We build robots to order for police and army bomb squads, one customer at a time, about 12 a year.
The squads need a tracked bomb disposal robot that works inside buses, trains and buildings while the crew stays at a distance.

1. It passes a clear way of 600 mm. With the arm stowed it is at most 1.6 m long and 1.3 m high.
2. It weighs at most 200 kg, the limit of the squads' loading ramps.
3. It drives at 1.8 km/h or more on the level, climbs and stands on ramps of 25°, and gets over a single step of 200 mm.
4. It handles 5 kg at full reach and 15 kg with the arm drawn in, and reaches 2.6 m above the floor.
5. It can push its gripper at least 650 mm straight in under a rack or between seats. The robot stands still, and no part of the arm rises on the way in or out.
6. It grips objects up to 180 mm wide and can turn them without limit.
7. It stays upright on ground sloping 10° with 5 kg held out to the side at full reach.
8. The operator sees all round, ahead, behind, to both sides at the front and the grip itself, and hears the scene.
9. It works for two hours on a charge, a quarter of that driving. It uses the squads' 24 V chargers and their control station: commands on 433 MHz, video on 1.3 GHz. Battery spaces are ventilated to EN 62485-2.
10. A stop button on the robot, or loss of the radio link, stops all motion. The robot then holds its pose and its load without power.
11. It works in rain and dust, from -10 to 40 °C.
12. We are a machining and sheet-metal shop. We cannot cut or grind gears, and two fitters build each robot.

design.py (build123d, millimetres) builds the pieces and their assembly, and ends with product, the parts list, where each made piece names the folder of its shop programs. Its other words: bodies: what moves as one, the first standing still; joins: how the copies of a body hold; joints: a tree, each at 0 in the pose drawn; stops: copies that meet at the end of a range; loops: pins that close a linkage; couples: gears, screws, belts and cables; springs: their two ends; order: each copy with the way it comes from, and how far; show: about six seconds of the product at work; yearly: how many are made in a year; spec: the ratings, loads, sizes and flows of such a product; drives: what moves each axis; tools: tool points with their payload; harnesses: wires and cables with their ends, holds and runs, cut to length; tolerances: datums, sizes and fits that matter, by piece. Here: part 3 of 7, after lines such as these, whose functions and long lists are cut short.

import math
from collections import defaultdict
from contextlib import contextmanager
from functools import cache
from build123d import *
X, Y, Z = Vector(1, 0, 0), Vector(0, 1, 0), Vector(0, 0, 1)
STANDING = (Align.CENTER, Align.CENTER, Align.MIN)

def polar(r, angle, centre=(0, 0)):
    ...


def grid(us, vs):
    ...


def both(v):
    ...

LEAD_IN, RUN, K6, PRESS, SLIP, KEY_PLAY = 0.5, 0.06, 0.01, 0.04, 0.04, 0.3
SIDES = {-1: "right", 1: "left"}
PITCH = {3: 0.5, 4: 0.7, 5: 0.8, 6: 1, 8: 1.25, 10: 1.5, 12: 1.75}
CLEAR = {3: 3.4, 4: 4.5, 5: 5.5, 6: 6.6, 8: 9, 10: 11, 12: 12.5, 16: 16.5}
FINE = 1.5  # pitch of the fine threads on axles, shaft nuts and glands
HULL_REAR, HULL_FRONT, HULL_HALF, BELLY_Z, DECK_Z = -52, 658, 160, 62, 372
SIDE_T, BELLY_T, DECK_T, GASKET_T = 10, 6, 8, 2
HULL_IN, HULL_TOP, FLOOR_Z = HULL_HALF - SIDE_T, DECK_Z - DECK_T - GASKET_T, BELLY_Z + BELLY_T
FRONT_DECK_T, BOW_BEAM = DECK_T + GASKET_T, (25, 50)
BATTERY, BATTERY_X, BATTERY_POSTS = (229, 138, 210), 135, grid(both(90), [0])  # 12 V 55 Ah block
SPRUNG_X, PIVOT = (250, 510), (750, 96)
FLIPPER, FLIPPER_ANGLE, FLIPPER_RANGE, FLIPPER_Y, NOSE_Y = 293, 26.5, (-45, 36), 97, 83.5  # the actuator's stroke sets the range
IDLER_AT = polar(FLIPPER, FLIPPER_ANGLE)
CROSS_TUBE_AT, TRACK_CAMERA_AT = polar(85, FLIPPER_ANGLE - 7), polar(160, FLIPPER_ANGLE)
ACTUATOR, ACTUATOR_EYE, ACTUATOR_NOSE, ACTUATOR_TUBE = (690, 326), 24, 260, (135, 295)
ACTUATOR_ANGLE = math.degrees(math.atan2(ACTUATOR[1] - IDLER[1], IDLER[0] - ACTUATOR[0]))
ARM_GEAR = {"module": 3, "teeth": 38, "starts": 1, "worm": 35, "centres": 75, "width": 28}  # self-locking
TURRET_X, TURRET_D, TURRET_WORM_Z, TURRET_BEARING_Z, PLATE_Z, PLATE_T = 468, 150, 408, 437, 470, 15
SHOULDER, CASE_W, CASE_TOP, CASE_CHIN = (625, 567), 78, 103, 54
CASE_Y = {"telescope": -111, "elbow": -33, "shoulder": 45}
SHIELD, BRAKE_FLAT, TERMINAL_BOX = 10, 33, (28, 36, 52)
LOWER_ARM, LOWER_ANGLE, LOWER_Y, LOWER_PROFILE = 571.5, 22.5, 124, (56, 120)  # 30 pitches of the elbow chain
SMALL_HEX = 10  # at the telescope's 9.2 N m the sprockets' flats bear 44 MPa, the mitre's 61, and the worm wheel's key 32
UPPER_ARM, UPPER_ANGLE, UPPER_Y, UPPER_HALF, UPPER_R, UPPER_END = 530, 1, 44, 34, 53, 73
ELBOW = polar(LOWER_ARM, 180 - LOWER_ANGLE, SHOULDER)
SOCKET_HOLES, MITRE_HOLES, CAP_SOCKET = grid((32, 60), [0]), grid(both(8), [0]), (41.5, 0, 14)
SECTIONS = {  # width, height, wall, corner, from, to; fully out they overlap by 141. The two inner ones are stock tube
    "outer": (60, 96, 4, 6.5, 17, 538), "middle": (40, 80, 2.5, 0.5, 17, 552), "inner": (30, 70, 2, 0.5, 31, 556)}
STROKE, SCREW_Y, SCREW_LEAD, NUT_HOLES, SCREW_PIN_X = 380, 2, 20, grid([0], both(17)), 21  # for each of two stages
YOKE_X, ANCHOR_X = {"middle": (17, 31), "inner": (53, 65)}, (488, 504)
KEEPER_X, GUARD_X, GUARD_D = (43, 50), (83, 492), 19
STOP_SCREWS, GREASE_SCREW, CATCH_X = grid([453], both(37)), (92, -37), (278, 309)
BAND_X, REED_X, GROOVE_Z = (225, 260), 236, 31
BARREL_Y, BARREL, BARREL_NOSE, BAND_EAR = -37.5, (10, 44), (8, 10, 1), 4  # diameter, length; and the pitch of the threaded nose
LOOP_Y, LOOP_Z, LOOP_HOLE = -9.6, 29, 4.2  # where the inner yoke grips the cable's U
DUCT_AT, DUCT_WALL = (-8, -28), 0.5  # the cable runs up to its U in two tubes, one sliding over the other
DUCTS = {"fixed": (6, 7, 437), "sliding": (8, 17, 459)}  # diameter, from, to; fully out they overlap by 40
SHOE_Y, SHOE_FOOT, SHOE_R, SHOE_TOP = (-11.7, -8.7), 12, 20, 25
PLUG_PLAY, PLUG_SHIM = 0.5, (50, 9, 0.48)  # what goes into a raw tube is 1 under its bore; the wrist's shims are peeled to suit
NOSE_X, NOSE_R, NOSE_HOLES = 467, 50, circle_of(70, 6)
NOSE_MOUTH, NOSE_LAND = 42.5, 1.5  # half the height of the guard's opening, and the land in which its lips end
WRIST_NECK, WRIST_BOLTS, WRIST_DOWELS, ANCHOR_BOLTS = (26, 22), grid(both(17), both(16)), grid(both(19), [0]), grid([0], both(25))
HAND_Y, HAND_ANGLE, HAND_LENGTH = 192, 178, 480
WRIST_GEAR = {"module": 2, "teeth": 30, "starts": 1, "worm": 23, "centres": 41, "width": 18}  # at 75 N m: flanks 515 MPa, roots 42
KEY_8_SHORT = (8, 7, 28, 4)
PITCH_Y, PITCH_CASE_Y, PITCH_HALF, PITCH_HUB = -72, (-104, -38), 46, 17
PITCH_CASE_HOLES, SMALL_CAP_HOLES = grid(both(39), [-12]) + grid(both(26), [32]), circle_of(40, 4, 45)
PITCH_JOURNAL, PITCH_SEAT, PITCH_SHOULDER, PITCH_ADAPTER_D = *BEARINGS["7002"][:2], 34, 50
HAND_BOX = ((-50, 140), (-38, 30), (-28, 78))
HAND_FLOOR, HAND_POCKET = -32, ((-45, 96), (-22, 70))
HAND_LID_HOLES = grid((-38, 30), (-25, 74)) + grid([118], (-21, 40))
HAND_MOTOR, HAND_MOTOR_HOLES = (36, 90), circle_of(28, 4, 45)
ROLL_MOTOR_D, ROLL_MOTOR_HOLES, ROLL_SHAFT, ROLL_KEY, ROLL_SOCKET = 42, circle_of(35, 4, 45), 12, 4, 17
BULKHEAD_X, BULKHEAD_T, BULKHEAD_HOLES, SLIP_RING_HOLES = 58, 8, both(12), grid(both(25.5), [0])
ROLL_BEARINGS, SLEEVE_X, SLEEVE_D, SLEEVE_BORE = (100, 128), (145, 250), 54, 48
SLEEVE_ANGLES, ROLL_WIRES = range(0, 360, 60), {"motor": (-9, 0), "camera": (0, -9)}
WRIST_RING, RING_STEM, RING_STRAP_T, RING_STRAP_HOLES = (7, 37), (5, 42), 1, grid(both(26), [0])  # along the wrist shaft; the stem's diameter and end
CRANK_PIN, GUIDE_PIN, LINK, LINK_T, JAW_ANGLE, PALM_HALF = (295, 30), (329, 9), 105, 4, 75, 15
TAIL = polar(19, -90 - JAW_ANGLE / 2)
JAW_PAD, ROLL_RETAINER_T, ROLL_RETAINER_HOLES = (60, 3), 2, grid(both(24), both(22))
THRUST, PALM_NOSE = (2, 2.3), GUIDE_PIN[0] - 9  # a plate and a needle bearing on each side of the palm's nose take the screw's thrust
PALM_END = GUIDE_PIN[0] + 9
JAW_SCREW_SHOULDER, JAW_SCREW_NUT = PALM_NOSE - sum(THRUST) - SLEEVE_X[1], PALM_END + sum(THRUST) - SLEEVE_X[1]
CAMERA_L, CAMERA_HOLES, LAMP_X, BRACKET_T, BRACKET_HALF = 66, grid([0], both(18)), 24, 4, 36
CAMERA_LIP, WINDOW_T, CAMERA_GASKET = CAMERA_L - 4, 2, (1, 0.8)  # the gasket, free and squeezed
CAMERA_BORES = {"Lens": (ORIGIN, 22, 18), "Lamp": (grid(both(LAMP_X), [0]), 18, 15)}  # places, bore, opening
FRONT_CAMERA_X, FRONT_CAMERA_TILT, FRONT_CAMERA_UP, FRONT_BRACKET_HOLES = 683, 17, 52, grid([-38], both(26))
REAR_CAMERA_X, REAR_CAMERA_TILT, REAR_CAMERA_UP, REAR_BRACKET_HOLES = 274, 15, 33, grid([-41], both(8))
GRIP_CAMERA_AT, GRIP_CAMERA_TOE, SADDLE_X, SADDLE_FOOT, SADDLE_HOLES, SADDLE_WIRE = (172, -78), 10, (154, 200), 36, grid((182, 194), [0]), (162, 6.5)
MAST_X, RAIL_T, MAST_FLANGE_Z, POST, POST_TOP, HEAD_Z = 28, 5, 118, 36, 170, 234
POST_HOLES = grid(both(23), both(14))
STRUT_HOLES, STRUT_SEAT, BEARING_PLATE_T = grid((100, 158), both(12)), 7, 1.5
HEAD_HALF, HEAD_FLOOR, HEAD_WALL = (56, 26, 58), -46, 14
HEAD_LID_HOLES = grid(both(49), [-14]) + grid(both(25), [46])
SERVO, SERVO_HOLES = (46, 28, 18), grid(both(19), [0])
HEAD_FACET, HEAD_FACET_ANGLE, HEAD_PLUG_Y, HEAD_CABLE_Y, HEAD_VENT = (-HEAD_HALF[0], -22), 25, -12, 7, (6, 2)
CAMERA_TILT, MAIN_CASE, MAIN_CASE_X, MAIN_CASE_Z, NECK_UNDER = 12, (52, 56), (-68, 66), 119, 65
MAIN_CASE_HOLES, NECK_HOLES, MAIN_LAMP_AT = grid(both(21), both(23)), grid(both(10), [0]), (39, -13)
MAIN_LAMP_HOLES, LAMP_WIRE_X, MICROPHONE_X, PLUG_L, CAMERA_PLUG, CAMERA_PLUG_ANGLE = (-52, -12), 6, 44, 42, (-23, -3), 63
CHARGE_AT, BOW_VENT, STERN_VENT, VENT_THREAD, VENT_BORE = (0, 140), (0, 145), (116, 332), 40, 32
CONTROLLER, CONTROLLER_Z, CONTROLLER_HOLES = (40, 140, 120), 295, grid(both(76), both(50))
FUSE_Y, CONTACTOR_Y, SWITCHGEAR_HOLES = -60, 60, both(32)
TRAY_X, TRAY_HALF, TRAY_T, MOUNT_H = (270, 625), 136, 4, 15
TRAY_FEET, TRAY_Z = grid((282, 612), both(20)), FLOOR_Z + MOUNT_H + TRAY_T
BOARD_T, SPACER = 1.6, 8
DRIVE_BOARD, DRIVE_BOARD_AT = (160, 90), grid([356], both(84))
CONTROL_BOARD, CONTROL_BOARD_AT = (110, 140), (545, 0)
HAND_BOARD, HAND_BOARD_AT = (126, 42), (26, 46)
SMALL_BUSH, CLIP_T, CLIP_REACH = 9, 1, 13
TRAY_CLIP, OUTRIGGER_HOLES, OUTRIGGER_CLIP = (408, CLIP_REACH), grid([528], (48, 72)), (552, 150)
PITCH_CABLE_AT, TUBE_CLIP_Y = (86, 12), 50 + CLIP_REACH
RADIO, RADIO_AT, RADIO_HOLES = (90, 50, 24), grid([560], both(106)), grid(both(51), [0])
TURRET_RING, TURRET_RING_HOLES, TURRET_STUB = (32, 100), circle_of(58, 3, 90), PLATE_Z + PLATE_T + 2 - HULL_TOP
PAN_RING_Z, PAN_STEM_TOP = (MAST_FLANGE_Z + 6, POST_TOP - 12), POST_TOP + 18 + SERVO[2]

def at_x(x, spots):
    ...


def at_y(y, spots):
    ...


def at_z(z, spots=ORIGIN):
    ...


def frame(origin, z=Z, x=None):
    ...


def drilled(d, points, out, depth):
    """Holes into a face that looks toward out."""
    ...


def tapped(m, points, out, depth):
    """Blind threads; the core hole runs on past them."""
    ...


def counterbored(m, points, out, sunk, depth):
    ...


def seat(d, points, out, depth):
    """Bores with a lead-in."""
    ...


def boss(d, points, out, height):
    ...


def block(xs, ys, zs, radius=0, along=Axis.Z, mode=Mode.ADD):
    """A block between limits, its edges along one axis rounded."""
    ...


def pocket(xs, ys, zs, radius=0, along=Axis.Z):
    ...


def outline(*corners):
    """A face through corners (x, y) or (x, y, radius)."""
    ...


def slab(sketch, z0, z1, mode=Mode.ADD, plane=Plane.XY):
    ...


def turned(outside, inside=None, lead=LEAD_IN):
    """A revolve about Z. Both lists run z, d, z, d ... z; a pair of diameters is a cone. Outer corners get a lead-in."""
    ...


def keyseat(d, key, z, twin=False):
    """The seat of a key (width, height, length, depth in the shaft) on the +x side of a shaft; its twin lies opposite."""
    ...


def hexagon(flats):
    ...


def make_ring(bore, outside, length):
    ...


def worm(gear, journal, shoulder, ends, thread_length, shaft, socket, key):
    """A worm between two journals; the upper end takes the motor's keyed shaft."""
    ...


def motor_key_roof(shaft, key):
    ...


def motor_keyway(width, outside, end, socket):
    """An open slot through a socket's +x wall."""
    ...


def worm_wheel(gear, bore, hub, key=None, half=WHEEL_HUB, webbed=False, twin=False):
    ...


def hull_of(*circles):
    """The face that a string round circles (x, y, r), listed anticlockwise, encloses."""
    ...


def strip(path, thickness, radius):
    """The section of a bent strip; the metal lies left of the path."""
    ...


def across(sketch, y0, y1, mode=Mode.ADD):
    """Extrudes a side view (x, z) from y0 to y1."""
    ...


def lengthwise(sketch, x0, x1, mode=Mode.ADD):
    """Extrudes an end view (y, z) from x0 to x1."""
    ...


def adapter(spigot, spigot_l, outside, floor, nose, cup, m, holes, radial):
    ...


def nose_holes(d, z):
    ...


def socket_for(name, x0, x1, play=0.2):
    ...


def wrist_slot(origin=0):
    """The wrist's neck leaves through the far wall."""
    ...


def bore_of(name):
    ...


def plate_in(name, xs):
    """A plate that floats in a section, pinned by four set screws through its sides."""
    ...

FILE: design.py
def yoke(name, neck):
    plate_in(name, YOKE_X[name])
    lengthwise(hull_of((SCREW_Y, 0, neck / 2), (UPPER_HALF, 0, neck / 2)), *YOKE_X[name], Mode.SUBTRACT)


def make_middle_yoke():
    back, front = YOKE_X["middle"]
    with BuildPart() as plate:
        yoke("middle", 20.2)
        drilled(DUCTS["sliding"][0] + 0.1, [(back, *DUCT_AT)], -X, front - back)
        counterbored(4, [(back, SCREW_Y, z) for _, z in NUT_HOLES], -X, 7.5, front - back)
    return plate.part


def make_inner_yoke():
    back, front = YOKE_X["inner"]
    with BuildPart() as plate:
        yoke("inner", 17)
        pocket((back, front), (-UPPER_HALF, DUCT_AT[0] + 5), (-UPPER_R, DUCT_AT[1] + 5), 4.5, Axis.X)
        drilled(4, [(back, SCREW_Y, z) for _, z in NUT_HOLES], -X, front - back)
        drilled(LOOP_HOLE, at_x(back, grid(both(LOOP_Y), [LOOP_Z])), -X, front - back)
    return plate.part


def make_wrist_anchor():
    back, front = ANCHOR_X
    with BuildPart() as plate:
        plate_in("inner", ANCHOR_X)
        drilled(GUARD_D + 0.1, [(back, SCREW_Y, 0)], -X, GUARD_X[1] - back)
        lengthwise(hull_of((1, 2, 4.2), (1, 14, 4.2)), back, front, Mode.SUBTRACT)  # cable way
        drilled(6, at_x(front, ANCHOR_BOLTS), X, front - back)
    return plate.part


def make_mitre_gearbox():
    with BuildPart() as case:
        turned((-18, 40, 17), (-18, 0, 8.4, 16.1, 17))
        drilled(16.1, [(20, 0, 0)], X, 13)
        drilled(5, [(-20, 0, x) for x, _ in MITRE_HOLES], -X, 10)
    return case.part


def make_mitre_input():
    with BuildPart() as sleeve:
        turned((9.1, 16, 20))
        slab(hexagon(SMALL_HEX), 11, 20, Mode.SUBTRACT)
    return sleeve.part


def make_mitre_output():
    with BuildPart() as sleeve:
        turned((8.5, 16, 25), (8.5, 0, 12, 10, 25))
        drilled(4, [(8, 0, SCREW_PIN_X)], X, 16)
    return sleeve.part


def make_first_screw():  # its keyway turns the second screw wherever that stands
    end = KEEPER_X[0] + STROKE + 19
    with BuildPart() as spindle:
        turned((12, 10, end))
        pocket((3.2, 6), both(1.5), (KEEPER_X[0] - 3, end))
        drilled(4, [(5, 0, SCREW_PIN_X)], X, 10)
    return spindle.part


def nut_flange(z0, z1):
    block(both(10.5), both(22), (z0, z1), 6)
    drilled(CLEAR[4], at_z(z1, NUT_HOLES), Z, z1 - z0)


def make_first_nut():
    face = YOKE_X["middle"][1]
    with BuildPart() as nut:
        turned((face - 5.5, 20, KEEPER_X[0]))
        nut_flange(face, KEEPER_X[0])
        drilled(10.1, at_z(0), -Z, KEEPER_X[0])
    return nut.part


def make_screw_keeper():  # the second screw's collar turns between it and the first nut
    back, front = KEEPER_X
    with BuildPart() as keeper:
        block((-14.5, 10.5), both(22), KEEPER_X, 4)
        for r, top in ((10.2, back + 3.2), (8.1, front)):
            slab(hull_of((0, 0, r), (20, 0, r)), back, top, Mode.SUBTRACT)
        drilled(4, at_z(front, NUT_HOLES), Z, front - back)
    return keeper.part


def make_second_screw():
    start, end = KEEPER_X[0] + 0.1, GUARD_X[0] + STROKE + 2
    with BuildPart() as spindle:
        turned((start, 20, start + 3, 16, end), (start, 10.1, end))
        block((3.4, 6), both(1.47), (start, start + 17))
    return spindle.part


def make_second_nut():
    face, nose = YOKE_X["inner"][1], GUARD_X[0] + 3
    with BuildPart() as nut:
        turned((face, 20.8, nose), (face, 0, GUARD_X[0], GUARD_D + 0.1, nose), lead=0)
        nut_flange(face, face + 5)
        drilled(16.1, at_z(nose), Z, nose)
    return nut.part


def make_screw_guard():  # keeps the cable off the screw
    return make_ring(GUARD_D - 2, GUARD_D, GUARD_X[1] - GUARD_X[0])


def make_cable_divider():  # with the inner section's wall it makes the flat lane in which the cable's U rolls
    face = SCREW_Y - GUARD_D / 2
    with BuildPart() as divider:
        block((GUARD_X[0] + 4, ANCHOR_X[0]), (face - 0.5, face), (DUCT_AT[1] + 5, bore_of("inner")[1] - PLUG_PLAY), 2, Axis.Y)
    return divider.part


def make_cable_duct(name):  # its mouths are rounded inside
    d, start, end = DUCTS[name]
    return make_ring(d - 2 * DUCT_WALL, d, end - start)


def make_cable_shoe():  # the U travels half as far as the wrist, as the middle section does: this shoe on its duct keeps it drawn out
    d, _, mouth = DUCTS["sliding"]
    foot = DUCT_AT[1] + math.sqrt((d / 2) ** 2 - (SHOE_Y[1] - DUCT_AT[0]) ** 2)
    back, front = mouth - SHOE_FOOT, mouth + SHOE_R
    with BuildPart() as shoe:
        across(outline((back, foot), (front, foot, SHOE_R), (front, SHOE_TOP, SHOE_R), (back, SHOE_TOP, 8)), *SHOE_Y)
    return shoe.part

def make_arm_band():
    length, barrels = BAND_X[1] - BAND_X[0], grid([BARREL_Y], both(GROOVE_Z))
    with BuildPart() as ring:
        block((0, length), both(UPPER_HALF), both(UPPER_R), 7, Axis.X)
        for y, z in barrels:  # the ears that carry the two switches for "closed"
            flank = [(2 - UPPER_HALF, 14), (-UPPER_HALF, 14), (-UPPER_HALF, 8, 4.5), (y - 8, 8, 6.5)]
            lengthwise(outline(*[(u, z + v, *r) for u, v, *r in flank], *[(u, z - v, *r) for u, v, *r in flank[::-1]]), length - BAND_EAR, length)
        drilled(BARREL[0] + 0.4, at_x(0, barrels), -X, length - BAND_EAR)
        drilled(BARREL_NOSE[0] + 0.2, at_x(length, barrels), X, BAND_EAR)
        socket_for("outer", 0, length)
        drilled(4, [(length / 2, 0, UPPER_R)], Z, 6)
        drilled(4, [(length / 2, -UPPER_HALF, 0)], -Y, 6)
    return ring.part


def make_arm_catch():
    (x0, x1), face = CATCH_X, -SECTIONS["outer"][0] / 2
    with BuildPart() as catch:
        across(outline((x0, -45), (x1, -45), (x1, -39), (x0 + 16, -39), (x0 + 16, -33.5), (x0, -33.5)), face - 4, face)
    return catch.part


def make_end_switch():
    with BuildPart() as switch:
        block(both(15), (-7, 0), both(4), 1.5, Axis.X)
    return switch.part


def make_barrel_switch():
    (d, length), (nose_d, nose, _) = BARREL, BARREL_NOSE
    with BuildPart() as switch:
        turned((-length, (5, d), 12 - length, d, 0, nose_d, nose), lead=0)
    return switch.part


def make_nose_guard():
    back, lip = NOSE_X - UPPER_ARM, math.sqrt(NOSE_R ** 2 - (NOSE_MOUTH + NOSE_LAND) ** 2)
    mouth = (-bore_of("outer")[0], SECTIONS["middle"][0] / 2 + 1)
    with BuildPart() as guard:
        across(hull_of((0, 0, NOSE_R), (back + 1, NOSE_R - 1, 1), (back + 1, 1 - NOSE_R, 1)), -UPPER_HALF, UPPER_HALF - 1)
        socket_for("outer", back, SECTIONS["outer"][5] - UPPER_ARM)
        pocket((0, NOSE_R), mouth, both(NOSE_MOUTH))
        pocket((lip, NOSE_R), mouth, both(NOSE_R))
        wrist_slot(UPPER_ARM)
        drilled(24, [(0, -UPPER_HALF, 0)], -Y, 2.5)
        drilled(CLEAR[4], at_y(-UPPER_HALF, NOSE_HOLES), -Y, 8)
    return guard.part


def make_wrist_plug():
    with BuildPart() as plug:
        turned((-2.5, 23.8, 0, 27, 3), (-2.5, 17, 3))
    return plug.part


def make_wrist_housing():  # a plug in the inner section
    (long, neck), (half, high) = WRIST_NECK, (v - PLUG_PLAY for v in bore_of("inner"))
    with BuildPart() as housing:
        block(both(long), both(half), both(high), 1, Axis.X)
        block(both(long), (0, UPPER_HALF), both(neck), 5, Axis.Y)
        seat(24, [(0, UPPER_HALF, 0)], Y, UPPER_HALF + 6)
        drilled(12, [(-long, 1, 5)], -X, long)
        drilled(6, at_y(UPPER_HALF, WRIST_DOWELS), Y, 8)
        counterbored(5, at_y(-half, WRIST_BOLTS), -Y, 5.2, half + UPPER_HALF)
        counterbored(6, at_x(long, ANCHOR_BOLTS), X, 6.5, 2 * long)
    return housing.part


def make_plug_shim():
    with BuildPart() as shim:
        Box(*PLUG_SHIM, align=STANDING)
    return shim.part


# ---------------------------------------------------------------- hand

def on_wrist_flange(spots, depth=0):
    return at_z(-34 - depth, [polar(math.hypot(x, z), 90 - HAND_ANGLE - math.degrees(math.atan2(z, x))) for x, z in spots])


def make_wrist_shaft():
    with BuildPart() as shaft:
        turned((-45, 24 - SLIP, -42, 62, -34, 31, -29, 25 + K6, 26, 22.5, 29, 25, 37), (-45, 12.5, 37))
        keyseat(25, KEY_8_SHORT, 0)
        drilled(5, on_wrist_flange(WRIST_BOLTS), Z, 8)
        drilled(6, on_wrist_flange(WRIST_DOWELS), Z, 8)
    return shaft.part


def make_wrist_worm_wheel():
    return worm_wheel(WRIST_GEAR, 25, 38, KEY_8_SHORT, PITCH_HUB)


def make_wrist_worm():  # 2 of wall over the motor's keyway; at 5.9 N m the key of 3 x 18 bears 68 MPa
    return worm(WRIST_GEAR, PITCH_JOURNAL, PITCH_SHOULDER, (3 - PITCH_HALF, PITCH_HALF + 4), 30, 8, 20.5, 3)


def make_wrist_gear_case():
    a, face = WRIST_GEAR["centres"], PITCH_CASE_Y[1]
    with BuildPart() as case:
        across(outline((-PITCH_HALF, -39, 30), (PITCH_HALF, -39, 30), (PITCH_HALF, 60, 2), (-PITCH_HALF, 60, 2)), *PITCH_CASE_Y)
        seat(70, [(0, face, 0)], Y, 45)
        seat(47, [(0, face - 45, 0)], Y, 18)
        drilled(33, [(0, face, 0)], Y, 70)
        tapped(4, at_y(face, PITCH_CASE_HOLES), Y, 11)
        for s in SIDES:
            seat(PITCH_SEAT, [(s * PITCH_HALF, PITCH_Y, a)], X * s, PITCH_HALF)
            tapped(3, at_x(s * PITCH_HALF, [(PITCH_Y + y, a + z) for y, z in SMALL_CAP_HOLES]), X * s, 7)
    return case.part


def make_wrist_worm_cap():
    with BuildPart() as cap:
        turned((-3, PITCH_SEAT - SLIP, 0, 47, 3), (-3, PITCH_SEAT - 6, -1, 0, 3))
        drilled(CLEAR[3], at_z(3, SMALL_CAP_HOLES), Z, 3)
    return cap.part


def make_wrist_motor_adapter():
    return adapter(PITCH_SEAT, 3, PITCH_ADAPTER_D, 6, HAND_MOTOR[0], 11, 3, SMALL_CAP_HOLES, 4)


def make_hand_gearmotor():
    d, length = HAND_MOTOR
    with BuildPart() as motor:
        turned((0, d - SLIP, length), (0, 8.1, 20, 0, length))
        drilled(3, at_z(0, HAND_MOTOR_HOLES), -Z, 8)
        for p, out in nose_holes(d, 5.5):
            drilled(4, [p], out, 7)
    return motor.part


def make_roll_gearmotor():
    with BuildPart() as motor:
        turned((0, ROLL_MOTOR_D, HAND_MOTOR[1]), (0, ROLL_SHAFT + 0.1, 20, 0, HAND_MOTOR[1]))
        drilled(4, at_z(0, ROLL_MOTOR_HOLES), -Z, 10)
    return motor.part


def make_wrist_box():
    (_, front), (back, lid), _ = HAND_BOX
    with BuildPart() as box:
        block(*HAND_BOX, 2, Axis.Y)
        boss(70 - 0.1, [(0, back, 0)], -Y, 17)
        pocket(HAND_POCKET[0], (HAND_FLOOR, lid), HAND_POCKET[1], 8.5, Axis.Y)
        seat(47, [(0, back - 17, 0)], -Y, 12)
        drilled(41, [(0, HAND_FLOOR, 0)], Y, 12)
        seat(47, [(front, 0, 0)], X, front - ROLL_BEARINGS[0])
        drilled(40, [(front, 0, 0)], X, front - HAND_POCKET[0][1] + 4)
        drilled(CLEAR[4], at_y(HAND_FLOOR, PITCH_CASE_HOLES + grid([BULKHEAD_X + BULKHEAD_T / 2], BULKHEAD_HOLES)), Y, HAND_FLOOR - back)
        drilled(3, at_y(HAND_FLOOR, [(HAND_BOARD_AT[0] + x, HAND_BOARD_AT[1] + z) for x, z in board_holes(HAND_BOARD)]), Y, HAND_FLOOR - back)
        drilled(SMALL_BUSH, at_y(HAND_FLOOR, [PITCH_CABLE_AT]), Y, HAND_FLOOR - back)
        tapped(3, at_y(lid, HAND_LID_HOLES), Y, 7)
        tapped(3, at_y(HAND_FLOOR, RING_STRAP_HOLES), Y, 6)
        tapped(4, at_x(front, ROLL_RETAINER_HOLES), X, 10)
    return box.part


def make_wrist_lid():
    with BuildPart() as lid:
        block(HAND_BOX[0], (0, 2), HAND_BOX[2], 2, Axis.Y)
        drilled(CLEAR[3], at_y(2, HAND_LID_HOLES), Y, 2)
    return lid.part


def make_roll_bulkhead():
    with BuildPart() as plate:
        block((HAND_FLOOR, 29.5), both(19), (0, BULKHEAD_T), 2)
        drilled(16, at_z(BULKHEAD_T), Z, BULKHEAD_T)
        counterbored(4, at_z(BULKHEAD_T, ROLL_MOTOR_HOLES), Z, 4.5, BULKHEAD_T)
        drilled(3, at_z(BULKHEAD_T, SLIP_RING_HOLES), Z, BULKHEAD_T)
        tapped(4, at_x(HAND_FLOOR, grid(BULKHEAD_HOLES, [BULKHEAD_T / 2])), -X, 11)
    return plate.part


def make_slip_ring_stator():
    with BuildPart() as stator:
        turned((0, 42, 20), (0, 30.2, 20))
        for s in SIDES:
            block(sorted((s * 18, s * 29)), both(5), (0, 2))
        drilled(CLEAR[3], at_z(2, SLIP_RING_HOLES), Z, 2)
    return stator.part


def make_slip_ring_rotor():
    with BuildPart() as rotor:
        turned((1, 30, 22), (1, 20, 22))
    return rotor.part


def make_wrist_ring_stator():
    back, front = WRIST_RING
    with BuildPart() as stator:
        turned((back, 12.4, front), (back, 0, back + 5, RING_STEM[0] + 0.1, front))
    return stator.part


def make_wrist_ring_rotor():
    with BuildPart() as rotor:
        turned((WRIST_RING[0] + 5.1, *RING_STEM))
    return rotor.part


def make_ring_strap():
    """Turns the stem of the wrist's slip ring with the hand, through a bead of silicone."""
    with BuildPart() as strap:
        slab(hull_of(*[(*p, 5) for p in RING_STRAP_HOLES]), 0, RING_STRAP_T)
        drilled(RING_STEM[0] + 0.2, at_z(RING_STRAP_T), Z, RING_STRAP_T)
        drilled(CLEAR[3], at_z(RING_STRAP_T, RING_STRAP_HOLES), Z, RING_STRAP_T)
    return strap.part


def sleeve_holes(z):
    return [((*polar(SLEEVE_D / 2, a), z), Vector(polar(1, a))) for a in SLEEVE_ANGLES]


def make_roll_spindle():
    start, (rear, front), flange = BULKHEAD_X + BULKHEAD_T + 1, ROLL_BEARINGS, SLEEVE_X[0]
    with BuildPart() as spindle:
        turned((start, 20 - SLIP, start + ROLL_SOCKET + 5, 13, rear - 3, 25, rear - 1.3, 23.9, rear, 25 + K6, front + 12, 31, front + 12.5 + ROLL_RETAINER_T, SLEEVE_D, flange, SLEEVE_BORE - SLIP, flange + 10),
               (start, ROLL_SHAFT, start + ROLL_SOCKET + 2.5, 0, flange - 2, 34, flange + 10), lead=0.3)
        pocket((0, motor_key_roof(ROLL_SHAFT, ROLL_KEY)), both(ROLL_KEY / 2), (start, start + ROLL_SOCKET))  # the key bears 80 MPa at 14 N m
        drilled(4.5, at_z(flange, ROLL_WIRES.values()), Z, flange - rear + 3)
        for p, out in sleeve_holes(flange + 5):
            drilled(4, [p], out, 12)
    return spindle.part


def make_roll_retainer():
    """Keeps the roll bearings in the box when the load hangs from the gripper."""
    with BuildPart() as plate:
        block(both(29.5), both(27.5), (0, ROLL_RETAINER_T), 4)
        drilled(42, at_z(ROLL_RETAINER_T), Z, ROLL_RETAINER_T)
        drilled(CLEAR[4], at_z(ROLL_RETAINER_T, ROLL_RETAINER_HOLES), Z, ROLL_RETAINER_T)
    return plate.part


def make_roll_spacer():
    with BuildPart() as spacer:
        turned((0, 31, ROLL_BEARINGS[1] - ROLL_BEARINGS[0] - 12), (0, 25.2, ROLL_BEARINGS[1] - ROLL_BEARINGS[0] - 12))
    return spacer.part


def make_gripper_sleeve():
    (back, front), (wire_x, wire_z) = SLEEVE_X, SADDLE_WIRE
    to_saddle = Vector(*polar(1, 180 - math.degrees(math.asin(2 * wire_z / SLEEVE_D))))
    with BuildPart() as sleeve:
        turned((back, SLEEVE_D, front), (back, SLEEVE_BORE, SADDLE_HOLES[0][0] - 6, 40, SADDLE_HOLES[1][0] + 6, SLEEVE_BORE, front))
        for p, out in sleeve_holes(back + 5) + sleeve_holes(front - 5):
            drilled(CLEAR[4], [p], out, 5)
        drilled(4, at_x(-SLEEVE_D / 2, [(0, x) for x, _ in SADDLE_HOLES]), -X, 9)
        drilled(5.5, [to_saddle * SLEEVE_D / 2 + Z * wire_x], to_saddle, 5)
    return sleeve.part


def make_gripper_palm():
    base, end = SLEEVE_X[1], PALM_END
    with BuildPart() as palm:
        block((base, base + 7), both(SLEEVE_D / 2), both(39), 12, Axis.X)
        block((base, end), both(PALM_HALF), both(39))
        boss(SLEEVE_BORE - 0.1, [(base, 0, 0)], -X, 10)
        drilled(HAND_MOTOR[0] + 0.2, [(base - 10, 0, 0)], -X, 10)
        pocket((base + 7, PALM_NOSE), both(9), both(40), 4.2)
        pocket((PALM_NOSE - 9, PALM_NOSE), both(20), both(11.4), 4.2, Axis.Y)  # leaves a flat seat for the thrust bearing
        for s in SIDES:  # windows for the tail pins
            pocket((CRANK_PIN[0] - 17, CRANK_PIN[0] + 14.5), both(20), sorted((s * 7, s * 20)), 4.2, Axis.Y)
            drilled(6, at_y(PALM_HALF, [(x, s * z) for x, z in (CRANK_PIN, GUIDE_PIN)]), Y, 2 * PALM_HALF)
        drilled(15, [(base, 0, 0)], -X, 12)
        drilled(6, [(end, 0, 0)], X, 18)
        counterbored(3, at_x(end, grid([0], both(14))), X, 18, end - base)
        for a in SLEEVE_ANGLES:
            drilled(4, [(base - 5, *polar(SLEEVE_D / 2, a))], Vector(0, *polar(1, a)), 12)
    return palm.part


def make_jaw_screw():
    end = JAW_SCREW_NUT + 15
    with BuildPart() as screw:
        turned((0.2, 14, 23, 7.8, 25, 10, JAW_SCREW_SHOULDER, 6 - RUN, JAW_SCREW_NUT - 0.5, 4.6, JAW_SCREW_NUT + 1, 6, end - 5, 4.6, end), (0.2, 8, 22, 0, end), lead=0.3)
        motor_keyway(3, 14, 0, 22)
    return screw.part


def make_crosshead():
    with BuildPart() as nut:
        block(both(8), both(8.9), both(22), 1.5, Axis.Y)
        for s in SIDES:
            across(hull_of((0, s * 10.5, 3.05), (0, s * 30, 3.05)), -9, 9, Mode.SUBTRACT)
        drilled(10, [(8, 0, 0)], X, 16)
        drilled(CLEAR[3], at_x(8, grid([0], both(14))), X, 16)  # for the key
    return nut.part


def make_crank_link():
    with BuildPart() as link:
        slab(hull_of((0, 0, 10), (LINK, 0, 7)), *both(LINK_T / 2))
        slab(hull_of((0, 0, 10), (*TAIL, 7)), *both(LINK_T / 2))
        drilled(6, at_z(LINK_T / 2, [(0, 0), (LINK, 0), TAIL]), Z, LINK_T)
    return link.part


def make_guide_link():
    with BuildPart() as link:
        slab(hull_of((0, 0, 7), (LINK, 0, 7)), *both(LINK_T / 2))
        drilled(6, at_z(LINK_T / 2, [(0, 0), (LINK, 0)]), Z, LINK_T)
    return link.part


def make_link_pin():
    reach = PALM_HALF + LINK_T + 0.3
    with BuildPart() as pin:
        turned((-reach - 2, 10, -reach, 6 + K6, LINK_T - reach, 6 - RUN, reach, 5, reach + 0.75, 6 - RUN, reach + 2.5), lead=0.3)
    return pin.part


def make_jaw():
    pins, face = [(x + LINK, z) for x, z in (CRANK_PIN, GUIDE_PIN)], JAW_PAD[1]
    with BuildPart() as jaw:
        across(outline((pins[0][0] - 10, 39, 7), (pins[0][0] - 10, 24, 7), (HAND_LENGTH - JAW_PAD[0], face), (HAND_LENGTH, face), (HAND_LENGTH, 11, 3), (412, 39, 10)), *both(PALM_HALF))
        drilled(6, at_y(PALM_HALF, pins), Y, 2 * PALM_HALF)
    return jaw.part


def make_jaw_pad():
    with BuildPart() as pad:
        block((HAND_LENGTH - JAW_PAD[0], HAND_LENGTH), both(PALM_HALF), (0, JAW_PAD[1]), 2)
    return pad.part


# ---------------------------------------------------------------- cameras

def camera_outline():
    with BuildSketch() as section:
        RectangleRounded(30, 50, 5)
        SlotOverall(2 * BRACKET_HALF, 26)
        fillet([v for v in section.vertices() if abs(abs(v.X) - 15) < 0.1 and abs(abs(v.Y) - 13) < 0.1], 6.5)
    return section.sketch


def make_camera_case():
    with BuildPart() as case:
        slab(camera_outline(), CAMERA_GASKET[1], CAMERA_L)
        pocket(both(33.5), both(9.5), (0, 8), 9.4)
        for spots, bore, opening in CAMERA_BORES.values():
            drilled(bore, at_z(0, spots), -Z, CAMERA_LIP)
            drilled(opening, at_z(0, spots), -Z, CAMERA_L)
        counterbored(4, at_z(CAMERA_L, CAMERA_HOLES), Z, 20, CAMERA_L)
    return case.part


def make_camera_gasket():
    thickness = CAMERA_GASKET[0]
    with BuildPart() as gasket:
        slab(camera_outline(), 0, thickness)
        pocket(both(33.5), both(9.5), (0, thickness), 9.4)
        drilled(CAMERA_BORES["Lens"][1], at_z(thickness), Z, thickness)
        drilled(CLEAR[4], at_z(thickness, CAMERA_HOLES), Z, thickness)
    return gasket.part


def make_window(kind):  # bonded with silicone behind its lip; each lamp has its own, so that it can't dazzle the lens
    with BuildPart() as glass:
        boss(CAMERA_BORES[kind][1] - 0.2, at_z(0), Z, WINDOW_T)
    return glass.part


def make_camera_module():
    with BuildPart() as module:
        block(both(33), both(9), (0, 6), 8.9)
        for spots, bore, _ in CAMERA_BORES.values():
            boss(bore - 0.2, at_z(0, spots), Z, CAMERA_LIP - WINDOW_T - 0.2)
        drilled(15, at_z(0), -Z, 20)
    return module.part


def on_saddle():
    return frame((*GRIP_CAMERA_AT, 0), (*polar(1, GRIP_CAMERA_TOE), 0), Z)


def make_camera_saddle():  # the gripper's camera rolls with the jaws, and looks in between them
    (back, front), face, (wire_x, wire_z) = SADDLE_X, Plane(on_saddle()), SADDLE_WIRE
    near, far = (polar(r, 90 + GRIP_CAMERA_TOE, GRIP_CAMERA_AT) for r in (26, -26))
    flank = [(-20, 12), (-45, 12, 10), (-64, BRACKET_HALF, 6), (-92, BRACKET_HALF, 6), (-106, 15)]
    with BuildPart() as saddle:
        slab(outline((back, -20), (front, -20), (front, -SADDLE_FOOT, 2), (near[0], -SADDLE_FOOT, 8.5), near, far, (far[0] - 12, far[1], 3), (back, -86, 10)), *both(BRACKET_HALF))
        lengthwise(outline(*flank, *[(y, -z, *r) for y, z, *r in flank[::-1]]), back, front, Mode.INTERSECT)
        drilled(SLEEVE_D, [(front, 0, 0)], X, front - back)
        drilled(5.5, [(wire_x, 0, wire_z)], Y, 84)
        drilled(5.5, [face.from_local_coords((wire_z - 1.5, 0, 0))], face.z_dir, 14)
        tapped(4, [face.from_local_coords(p) for p in at_z(0, CAMERA_HOLES)], face.z_dir, 10.5)
        drilled(CLEAR[4], at_y(-SADDLE_FOOT, SADDLE_HOLES), -Y, 12)
    return saddle.part


def bracket_path(foot, tilt, up):
    return [(-foot, 0), (0, 0), polar(up + 26, 90 - tilt)]


def on_bracket(tilt, up):
    """Where a camera's back lies on its bracket."""
    x, z = polar(up, 90 - tilt)
    return frame((x, 0, z), (math.cos(math.radians(tilt)), 0, -math.sin(math.radians(tilt))), Y)


def camera_bracket(path, seat_at, holes):
    with BuildPart() as bracket:
        across(strip(path, BRACKET_T, BRACKET_T + 1), *both(BRACKET_HALF))
        drilled(CLEAR[4], at_z(BRACKET_T, holes), Z, BRACKET_T)
        drilled(12, [point(seat_at, (0, 0, 0.1))], Vector(way(seat_at)), BRACKET_T + 0.2)
        drilled(4, [point(seat_at, p) for p in at_z(0.1, CAMERA_HOLES)], Vector(way(seat_at)), BRACKET_T + 0.2)
    return bracket.part


FRONT_BRACKET, REAR_BRACKET = bracket_path(48, FRONT_CAMERA_TILT, FRONT_CAMERA_UP), bracket_path(50, REAR_CAMERA_TILT, REAR_CAMERA_UP)


def make_front_camera_bracket():
    return camera_bracket(FRONT_BRACKET, on_bracket(FRONT_CAMERA_TILT, FRONT_CAMERA_UP), FRONT_BRACKET_HOLES)


def make_camera_cheek():
    with BuildPart() as cheek:
        across(outline((-24, -10, 2), (33, -10, 2), (33, 16, 4), (8, 32, 4), (-24, 32, 2)), -1, 1)
    return cheek.part


def make_rear_camera_bracket():
    return camera_bracket(REAR_BRACKET, on_bracket(REAR_CAMERA_TILT, REAR_CAMERA_UP), REAR_BRACKET_HOLES)


def make_mast_rail():
    with BuildPart() as rail:
        block((0, BAND_X[1] + 15), both(26), (0, RAIL_T), 3)
        drilled(CLEAR[4], at_z(RAIL_T, SOCKET_HOLES), Z, RAIL_T)
        drilled(5, at_z(RAIL_T, STRUT_HOLES), Z, RAIL_T)
        drilled(CLEAR[4], [(sum(BAND_X) / 2, 0, RAIL_T)], Z, RAIL_T)
    return rail.part


def make_mast_strut():
    foot, top = UPPER_R + RAIL_T, MAST_FLANGE_Z
    with BuildPart() as strut:
        across(outline((88, foot), (170, foot), (170, foot + 8), (128, foot + 8, 12), (MAST_X + 29, top), (MAST_X - 29, top),
                       (MAST_X - 29, top - 20, 3), (MAST_X + 11, top - 20, 12)), -20, 20)
        tapped(4, at_z(top, [(MAST_X + x, y) for x, y in POST_HOLES]), Z, 9)
        drilled(SMALL_BUSH, [(MAST_X, 0, top)], Z, 30)
        counterbored(5, at_z(top, STRUT_HOLES), Z, top - foot - STRUT_SEAT, top - foot)
    return strut.part


def make_mast_post():
    height = POST_TOP - MAST_FLANGE_Z
    with BuildPart() as post:
        block(both(29), both(22), (0, 5), 3)
        block(both(POST / 2), both(POST / 2), (5, height), 3)
        drilled(16, at_z(height), Z, height)
        drilled(CLEAR[4], at_z(5, POST_HOLES), Z, 5)
        drilled(5, [(POST / 2, 0, height - 5)], X, POST / 2)
    return post.part


def make_head_hub():
    with BuildPart() as hub:
        turned((-10, 16 - SLIP, 0, 22, 5, 16, 6, 12 + K6, 14, 11.5, 15.1, 12, 17), (-10, 9, 17), lead=0.3)
        motor_keyway(3, 12, 17, 11)
        pocket((7, 9), both(8), (-10, -1.5))
    return hub.part


def make_bearing_plate():  # holds a 6001's outer ring in its seat
    with BuildPart() as plate:
        block(both(24), both(16), (0, BEARING_PLATE_T), 12)
        drilled(24, at_z(BEARING_PLATE_T), Z, BEARING_PLATE_T)
        drilled(CLEAR[3], at_z(BEARING_PLATE_T, SERVO_HOLES), Z, BEARING_PLATE_T)
    return plate.part


def head_outline():
    x, _, z = HEAD_HALF
    chin = -x + (z + HEAD_FACET[1]) * math.tan(math.radians(HEAD_FACET_ANGLE))
    return outline((*HEAD_FACET, 10), (chin, -z, 12), (x, -z, 20), (x, z - 3, 44), (-x, z - 3, 44))


def on_head_facet(y):
    x, z = polar(13, HEAD_FACET_ANGLE - 90, HEAD_FACET)
    u, v = polar(1, 180 + HEAD_FACET_ANGLE)
    return frame((x, y, z), (u, 0, v), Y)


def make_head_case():
    x, y, z = HEAD_HALF
    with BuildPart() as case:
        across(head_outline(), 3 - y, y)
        across(outline((-42, -25), (-32.2, HEAD_FLOOR, 8.5), (40, HEAD_FLOOR, 8.5), (48, 40, 34), (-48, 40, 34)), -y, HEAD_WALL, Mode.SUBTRACT)
        for at, out in (((0, y, 0), Y), ((0, 0, -z), -Z)):
            seat(28, [at], out, 8)
            drilled(22, [at], out, 12)
            drilled(CLEAR[3], [(u, *at[1:]) for u, _ in SERVO_HOLES], out, 12)
        tapped(3, at_y(3 - y, HEAD_LID_HOLES), -Y, 7)
        drilled(12, at_x(-x, [HEAD_VENT]), -X, 14)
        for d, at in ((12, on_head_facet(HEAD_PLUG_Y)), (SMALL_BUSH, on_head_facet(HEAD_CABLE_Y))):
            drilled(d, [point(at, (0, 0, 0.1))], Vector(way(at)), 15)
    return case.part


def make_head_lid():
    with BuildPart() as lid:
        across(head_outline(), 0, 3)
        drilled(CLEAR[3], at_y(3, HEAD_LID_HOLES), Y, 3)
    return lid.part


def make_head_vent():
    with BuildPart() as vent:
        turned((-10, 12, 0, 15.5, 6), (-10, 6, 1, 0, 6))
        slab(hexagon(16), 0, 2.5)
        drilled(6, at_z(-10), -Z, 11)
    return vent.part


def make_head_gearmotor():
    with BuildPart() as motor:
        block(both(SERVO[0] / 2), both(SERVO[1] / 2), (0, SERVO[2]), 3)
        drilled(9.1, at_z(0), -Z, SERVO[2] - 3)
        drilled(6.1, at_z(0), -Z, SERVO[2])
        drilled(3, at_z(0, SERVO_HOLES), -Z, 9)
    return motor.part


def make_head_motor_shaft():  # hollow for the slip ring's stem
    with BuildPart() as shaft:
        turned((-12, 9 - SLIP, SERVO[2] - 3.1), (-12, 6.4, SERVO[2] - 3.1))
        block((3.5, 5.4), both(1.49), (-9, -1))
    return shaft.part


def make_camera_neck():
    y, top = HEAD_HALF[1] + 6, MAIN_CASE_Z - MAIN_CASE[1] / 2
    with BuildPart() as neck:
        lengthwise(outline((y, -16), (y + 10, -16), (y + 10, 74, 8), (12, 74, 5.5), (12, top), (-12, top), (-12, NECK_UNDER), (y, NECK_UNDER, 5.5)), -16, 16)
        drilled(16, [(0, y, 0)], -Y, 10)
        drilled(5, [(16, y + 5, 0)], X, 16)
        drilled(CLEAR[4], at_z(top, NECK_HOLES), Z, top - NECK_UNDER)
    return neck.part


def make_main_camera_case():
    half, high = (v / 2 for v in MAIN_CASE)
    with BuildPart() as case:
        block(MAIN_CASE_X, both(half), both(high), 4, Axis.X)
        lengthwise(outline(*[(u * y, u * z, 1) for u in SIDES for y, z in ((15, -24), (22, -17), (22, 17), (15, 24))]), *MAIN_CASE_X, Mode.SUBTRACT)
        for y, z in grid(both(half), (6, 14)):
            pocket(MAIN_CASE_X, (y - 1, y + 1), (z - 1, z + 1))
        for x, out in zip(MAIN_CASE_X, (-X, X)):
            tapped(3, at_x(x, MAIN_CASE_HOLES), out, 8)
        drilled(4, at_z(-high, NECK_HOLES), -Z, 4)
        for s in SIDES:
            drilled(4, at_y(s * half, grid(MAIN_LAMP_HOLES, [MAIN_LAMP_AT[1]])), Y * s, 4)
            drilled(6.6, [(LAMP_WIRE_X, s * half, MAIN_LAMP_AT[1])], Y * s, 4)
        drilled(6.6, [(MICROPHONE_X, 0, -high)], -Z, 4)
    return case.part


def make_camera_bezel():
    with BuildPart() as bezel:
        block((0, 8), both(MAIN_CASE[0] / 2), both(MAIN_CASE[1] / 2 + 1), 4, Axis.X)
        drilled(40.2, [(0, 0, 0)], -X, 3)
        drilled(35, [(0, 0, 0)], -X, 8)
        counterbored(3, at_x(8, MAIN_CASE_HOLES), X, 3.5, 8)
    return bezel.part


def make_camera_window():
    with BuildPart() as glass:
        boss(40, [(0, 0, 0)], X, 3)
    return glass.part


def on_camera_back():
    u, v = polar(1, 180 + CAMERA_PLUG_ANGLE)
    return frame((CAMERA_PLUG[0], 0, CAMERA_PLUG[1]), (u, 0, v), Y)


def make_camera_back():
    half, high, socket = MAIN_CASE[0] / 2, MAIN_CASE[1] / 2 + 1, on_camera_back()
    low, top = (polar(r, 90 + CAMERA_PLUG_ANGLE, CAMERA_PLUG) for r in (-16, 12))
    with BuildPart() as back:
        across(outline((0, -high), (low[0], -high), (*low, 4.2), (*top, 2), (-21, high, 8), (0, high)), -half, half)
        for depth, roof in ((25, 14), (20.5, 20)):
            pocket((-depth, 0), both(14), (3, roof), 4.2, Axis.X)
        drilled(12, [point(socket, (0, 0, 0.1))], Vector(way(socket)), 11)
        counterbored(3, at_x(-32, MAIN_CASE_HOLES), -X, 27.5, 32)
    return back.part


def make_zoom_camera():
    with BuildPart() as camera:
        block((-25, 40), both(14.5), (-14, 24))
        boss(28, [(40, 0, 0)], X, 22)
    return camera.part


def make_lamp_barrel():
    rear, front = MAIN_CASE_X
    with BuildPart() as barrel:
        block(both(13), both(13), (rear, 16), 3)
        boss(26, at_z(16), Z, front - 16)
        drilled(22, at_z(front), Z, 24)
        drilled(15, at_z(front), Z, front + 2)
        counterbored(4, at_x(13, grid([0], MAIN_LAMP_HOLES)), X, 5, 26)
        drilled(6.6, [(-13, 0, LAMP_WIRE_X)], -X, 8)
    return barrel.part


def make_led_lamp():
    with BuildPart() as lamp:
        turned((MAIN_CASE_X[1] - 24, 21.9, MAIN_CASE_X[1] - 2))
    return lamp.part


def make_microphone():
    with BuildPart() as microphone:
        block((26, 62), both(11), (-17, 0), 4, Axis.X)
        boss(6.4, [(MICROPHONE_X, 0, 0)], Z, 12)  # its socket stands inside the case
    return microphone.part


def make_panel_socket():
    with BuildPart() as socket:
        turned((-8, 12, 0, 17, 3, 11, 12))
    return socket.part


def make_round_plug():
    with BuildPart() as plug:
        turned((3, 18, 18, 16, 34, (14, 8), PLUG_L), (3, 11, 12, 0, PLUG_L))
    return plug.part


# ---------------------------------------------------------------- electrics

def make_battery():
    long, wide, high = BATTERY
    with BuildPart() as battery:
        block(both(long / 2), both(wide / 2), (0, high), 5)
        boss(16, at_z(high, BATTERY_POSTS), Z, 5)
        drilled(6, at_z(high + 5, BATTERY_POSTS), Z, 10)
    return battery.part


def make_traction_controller():
    deep, wide, high = CONTROLLER
    with BuildPart() as unit:
        block((0, 3), both(wide / 2 + 12), both(high / 2))
        block((0, deep), both(wide / 2), both(high / 2), 4, Axis.X)
        drilled(CLEAR[4], at_x(3, CONTROLLER_HOLES), X, 3)
    return unit.part


def flanged_box(size, holes, m):
    block(both(size[0] / 2), both(size[1] / 2), (0, size[2]), 4)
    block(both(holes[-1][0] + 6), both(10), (0, 3), 3)
    drilled(CLEAR[m], at_z(3, holes), Z, 3)


def make_contactor():
    with BuildPart() as unit:
        flanged_box((50, 46, 44), grid(SWITCHGEAR_HOLES, [0]), 5)
    return unit.part


def make_fuse_block():
    with BuildPart() as unit:
        flanged_box((50, 110, 34), grid(SWITCHGEAR_HOLES, [0]), 5)
    return unit.part


def make_radio():
    with BuildPart() as unit:
        flanged_box(RADIO, RADIO_HOLES, 4)
    return unit.part


def make_stop_button():
    with BuildPart() as button:
        turned((-45, 20, -18, 22, 0, 28, 4, 16, 16, (20, 23), 32))
    return button.part


def make_main_switch():
    with BuildPart() as switch:
        turned((-FRONT_DECK_T, 12, 8, (4, 6), 28))
        block(both(9), both(14), (-FRONT_DECK_T - 22, -FRONT_DECK_T))
    return switch.part


def make_gland(m, flats, height, bore):
    with BuildPart() as gland:
        turned((-8, m, 5.5, flats + 1.7, height - 5, (flats + 1.7, m), height), lead=0)
        slab(hexagon(flats), 0, 3.5)
        drilled(bore, at_z(height), Z, height + 8)
    return gland.part


def make_charge_socket():
    with BuildPart() as socket:
        turned((-8, 20, 0, 28, 3, 24, 18))
    return socket.part


def make_turret_ring_stator():
    d, length = TURRET_RING
    with BuildPart() as stator:
        turned((-15, 40, -3, 70, 0, d, length), (-15, 0, 40, 13.1, length))
        drilled(CLEAR[4], at_z(0, TURRET_RING_HOLES), Z, 3)
    return stator.part


def make_turret_ring_rotor():  # the rubber bush in the turret plate takes it round
    with BuildPart() as rotor:
        turned((40.1, 13, TURRET_STUB))
    return rotor.part


def make_pan_ring_stator():
    low, high = PAN_RING_Z
    with BuildPart() as stator:
        turned((low, 15.9, high), (low, 0, low + 10, 6.1, high))
    return stator.part


def make_pan_ring_rotor():
    with BuildPart() as rotor:
        turned((PAN_RING_Z[0] + 10.1, 6, PAN_STEM_TOP))
    return rotor.part


def make_hull_vent():  # one low in the bow and one high in the stern, each of 8 cm2: EN 62485-2 asks 7.4 for these batteries
    with BuildPart() as vent:
        turned((-14, VENT_THREAD, 0, 48, 30), (-14, VENT_BORE, 28, 0, 30))
        pocket((0, 24), both(VENT_BORE / 2), (2, 28))  # it opens downward
    return vent.part


def make_oil_plug():
    with BuildPart() as plug:
        turned((-9, 12, 0, 17, 3))
        slab(hexagon(6), -2, 3, Mode.SUBTRACT)
    return plug.part


def make_tray_stud():  # the tray slides out from under its head
    neck = TRAY_T + 0.3
    with BuildPart() as stud:
        turned((-7, 6, -1.6, 4.6, 0, 10, neck, 19, neck + 10), lead=0.3)
        drilled(4.5, [(9.5, 0, neck + 5)], X, 19)  # for a tommy bar
    return stud.part


def make_tray_mount():
    with BuildPart() as mount:
        turned((-6, 6, 0, 20, MOUNT_H), (-6, 0, MOUNT_H - 8, 6, MOUNT_H), lead=0)
    return mount.part


def make_board_spacer():
    with BuildPart() as spacer:
        slab(hexagon(5.5), 0, SPACER)
        boss(3, at_z(0), -Z, 5)
        drilled(3, at_z(SPACER), Z, 6)
    return spacer.part


def board_holes(size):
    return grid(both(size[0] / 2 - 5), both(size[1] / 2 - 5))

def make_electronics_tray():
    boards = [(at, DRIVE_BOARD) for at in DRIVE_BOARD_AT] + [(CONTROL_BOARD_AT, CONTROL_BOARD)]
    with BuildPart() as tray:
        block(TRAY_X, both(TRAY_HALF), (-TRAY_T, 0), 8)
        drilled(CLEAR[6], at_z(0, TRAY_FEET[:2]), Z, TRAY_T)
        for x, y in TRAY_FEET[2:]:  # it leaves through the battery hatch, with the arm in place
            slab(hull_of((x, y, 5.3), (TRAY_X[1], y, 5.3)), -TRAY_T, 0, Mode.SUBTRACT)
        drilled(3, [(x + u, y + v, 0) for (x, y), size in boards for u, v in board_holes(size)], Z, TRAY_T)
        drilled(4, [(x + u, y + v, 0) for x, y in RADIO_AT for u, v in RADIO_HOLES] + at_z(0, [TRAY_CLIP]), Z, TRAY_T)
    return tray.part


def bare_board(size):
    with BuildPart() as board:
        block(both(size[0] / 2), both(size[1] / 2), (0, BOARD_T))
        drilled(3.2, at_z(BOARD_T, board_holes(size)), Z, BOARD_T)
    return board.part


def make_drive_board():
    return bare_board(DRIVE_BOARD)


def make_control_board():
    return bare_board(CONTROL_BOARD)


def make_hand_board():
    return bare_board(HAND_BOARD)


# ---------------------------------------------------------------- what holds the cables

def make_cable_outrigger():
    with BuildPart() as bar:
        slab(hull_of((*OUTRIGGER_HOLES[0], 10), (OUTRIGGER_HOLES[0][0], OUTRIGGER_CLIP[1], 10)), 0, 5)
        slab(hull_of((OUTRIGGER_HOLES[0][0] + 6, OUTRIGGER_CLIP[1] + 6, 16), (OUTRIGGER_CLIP[0] - 4, OUTRIGGER_CLIP[1] + 6, 16)), 0, 5)
        drilled(CLEAR[4], at_z(5, OUTRIGGER_HOLES), Z, 5)
        drilled(4, at_z(5, [OUTRIGGER_CLIP]), Z, 5)
    return bar.part


def make_cable_clip(d):
    with BuildPart() as clip:
        block(both(5), (-5, CLIP_REACH), (0, 2 * CLIP_T))
        boss(d + 2.4 * CLIP_T, [(-5, CLIP_REACH, clip_height(d))], X, 10)
        drilled(d, [(5, CLIP_REACH, clip_height(d))], X, 10)
        drilled(CLEAR[4], at_z(2 * CLIP_T), Z, 2 * CLIP_T)
    return clip.part


def clip_height(d):
    return d / 2 + 1.5 * CLIP_T


def make_tie_base():
    with BuildPart() as base:
        block(both(8), both(8), (0, 1.2), 1.5)
        block(both(5), both(3), (0, 4))
        pocket(both(2), both(3), (1.2, 2.8))
    return base.part


def make_grommet(d, bore, length):
    with BuildPart() as grommet:
        turned((-length, d, 0, d + 3, 1.5), (-length, bore, 1.5))
    return grommet.part


# ---------------------------------------------------------------- where the links stand

ACTUATOR_FRAME = Pos(ACTUATOR[0], 0, ACTUATOR[1]) * Rot(0, ACTUATOR_ANGLE, 0)
TURRET_RING_AT = Pos(TURRET_X, 0, HULL_TOP)
TURRET_WORM = frame((TURRET_X + ARM_GEAR["centres"], 0, TURRET_WORM_Z), -Y, -X)
ARM_WORMS = {name: frame((SHOULDER[0], y, SHOULDER[1] + ARM_GEAR["centres"]), -X, -Z) for name, y in CASE_Y.items()}
WORM_TURN = {"turret": 0, "shoulder": 180, "elbow": 180, "telescope": 90}  # as each meets its wheel
LOWER = Pos(SHOULDER[0], LOWER_Y, SHOULDER[1]) * Rot(0, 180 + LOWER_ANGLE, 0)
UPPER = Pos(ELBOW[0], UPPER_Y, ELBOW[1]) * Rot(0, UPPER_ANGLE, 0)
HAND = UPPER * Pos(UPPER_ARM, HAND_Y - UPPER_Y, 0) * Rot(0, HAND_ANGLE, 0)
HAND_BOARD_FRAME = HAND * frame((HAND_BOARD_AT[0], HAND_FLOOR, HAND_BOARD_AT[1]), Y)
HEAD = UPPER * Pos(MAST_X, 0, HEAD_Z)
TILT = HEAD * Rot(0, CAMERA_TILT - UPPER_ANGLE, 0)
MAIN_CAMERA = TILT * Pos(0, 0, MAIN_CASE_Z)
GRIP_CAMERA = HAND * on_saddle()
TRACK_CAMERA = {s: frame((PIVOT[0] + TRACK_CAMERA_AT[0], s * (FLIPPER_Y + SIDE_T / 2), PIVOT[1] + TRACK_CAMERA_AT[1]), Y * s, (IDLER_AT[0], 0, IDLER_AT[1])) for s in SIDES}
FRONT_FOOT = Pos(FRONT_CAMERA_X, 0, DECK_Z)
REAR_FOOT = Pos(REAR_CAMERA_X, CASE_Y["elbow"], SHOULDER[1] + ARM_GEAR["centres"] + BRAKE_FLAT) * Rot(0, 0, 180)
REAR_CAMERA = REAR_FOOT * on_bracket(REAR_CAMERA_TILT, REAR_CAMERA_UP)
FRONT_CAMERA = FRONT_FOOT * on_bracket(FRONT_CAMERA_TILT, FRONT_CAMERA_UP)

# ---------------------------------------------------------------- the assembly book

places, bodies = defaultdict(list), defaultdict(list, hull=[])
joins, joints, couples, loops, stops, springs, drives = [], [], [], [], [], [], []
benches = [[]]


def point(place, p=(0, 0, 0)):
    return [round(v, 3) for v in (place * Pos(*p)).position]


def way(place, v=Z):
    return [round(c, 5) for c in (place * Pos(*v)).position - place.position]


def copy(piece, place, body):
    places[piece].append(place)
    name = f"{piece}-{len(places[piece])}"
    bodies[body].append(name)
    return name


def step(names, come=None, travel=60, **words):
    benches[-1].append({"put": names, **({"from": list(come), "travel": travel} if come is not None else {}), **words})


def put(piece, place, body="hull", come=Z, travel=60, words=None, **joined):
    """One copy, which comes from a direction of its own frame and is joined as the last words say."""
    name = copy(piece, place, body)
    step([name], way(place, come) if come is not None else None, travel, **(words or {}))
    for how, others in joined.items():
        joins.extend([name, other, how] for other in ([others] if isinstance(others, str) else others))
    return name


@contextmanager
def bench(name, come=None, travel=100, **words):
    """What is put inside is built aside, and then goes in as one."""
    benches.append([])
    yield
    steps = benches.pop()
    benches[-1].append({"group": name, "steps": steps})
    step(["@" + name], come, travel, **words)


def screws(kind, m, length, place, points, out, body="hull", sunk=0):
    return [put(f"{kind} screw M{m}x{length}", place * frame(p, out), body, travel=length + sunk + 4) for p in points]


def screw_on_washer(length, place, body):
    put("Washer M4", place, body, travel=10)
    screws("Button", 4, length, place, at_z(1.6), Z, body)


def bearing(name, place, inner, outer, come=Z, travel=40):
    """inner, outer: each ring's body and the copy that it sits in."""
    rings = [copy(f"Bearing {name} {ring}", place, body) for ring, (body, _) in (("inner", inner), ("outer", outer))]
    step(rings, way(place, come), travel)
    joins.extend([ring, seated, "press"] for ring, (_, seated) in zip(rings, (inner, outer)))


def coming(piece):
    """The name that the next copy of a piece will have."""
    return f"{piece}-{len(places[piece]) + 1}"


def fit_key(key, shaft, d, place, body, twin=False):
    for angle in (0, 180)[:1 + twin]:
        put("Key {}x{}x{}".format(*key), place * Rot(0, 0, angle) * Pos(d / 2 - key[3], 0, 0), body, X, 8, press=shaft)


def dowels(d, place, points, out, body, into):
    """Driven in from out, half of each on either side of its point."""
    for p in points:
        put(f"Dowel {d}x{2 * d}", place * frame(p, out) * Pos(0, 0, -d), body, travel=3 * d, press=into)


def screwed_in(gear, place):
    return {"lead": math.pi * gear["module"] * gear["starts"], "at": point(place)}


def ratio(gear):
    return gear["teeth"] / gear["starts"]


def joint(name, on, place, axis=Z, kind="hinge", **words):
    joints.append({"name": name, "type": kind, "on": on, "moves": name, "at": point(place), "axis": way(place, axis), **words})


def couple(follows, drive, between, **words):
    couples.append({"follows": follows, "drive": drive, "between": between, **words})


def drive(name, by, rated, peak, speed, **words):
    drives.append({"joint": name, "by": by, "rated": rated, "peak": peak, "speed": speed, **words})


def copies(piece, shape):
    return [place * shape for place in places[piece]]


def thread(male, d, z0, z1, place=Location(), pitch=None):
    return {"male": male, "d": d, "pitch": pitch or PITCH.get(d, FINE), "from": point(place, (0, 0, z0)), "to": point(place, (0, 0, z1))}


def tapped_holes(m, points, out, depth):
    return [thread(False, m, 0, -depth, frame(p, out)) for p in points]


# ---------------------------------------------------------------- putting the base together

def side(s, y, at):
    """On the right (-1) or left (1), z pointing outward."""
    return frame((at[0], s * y, at[1]), Y * s, X)
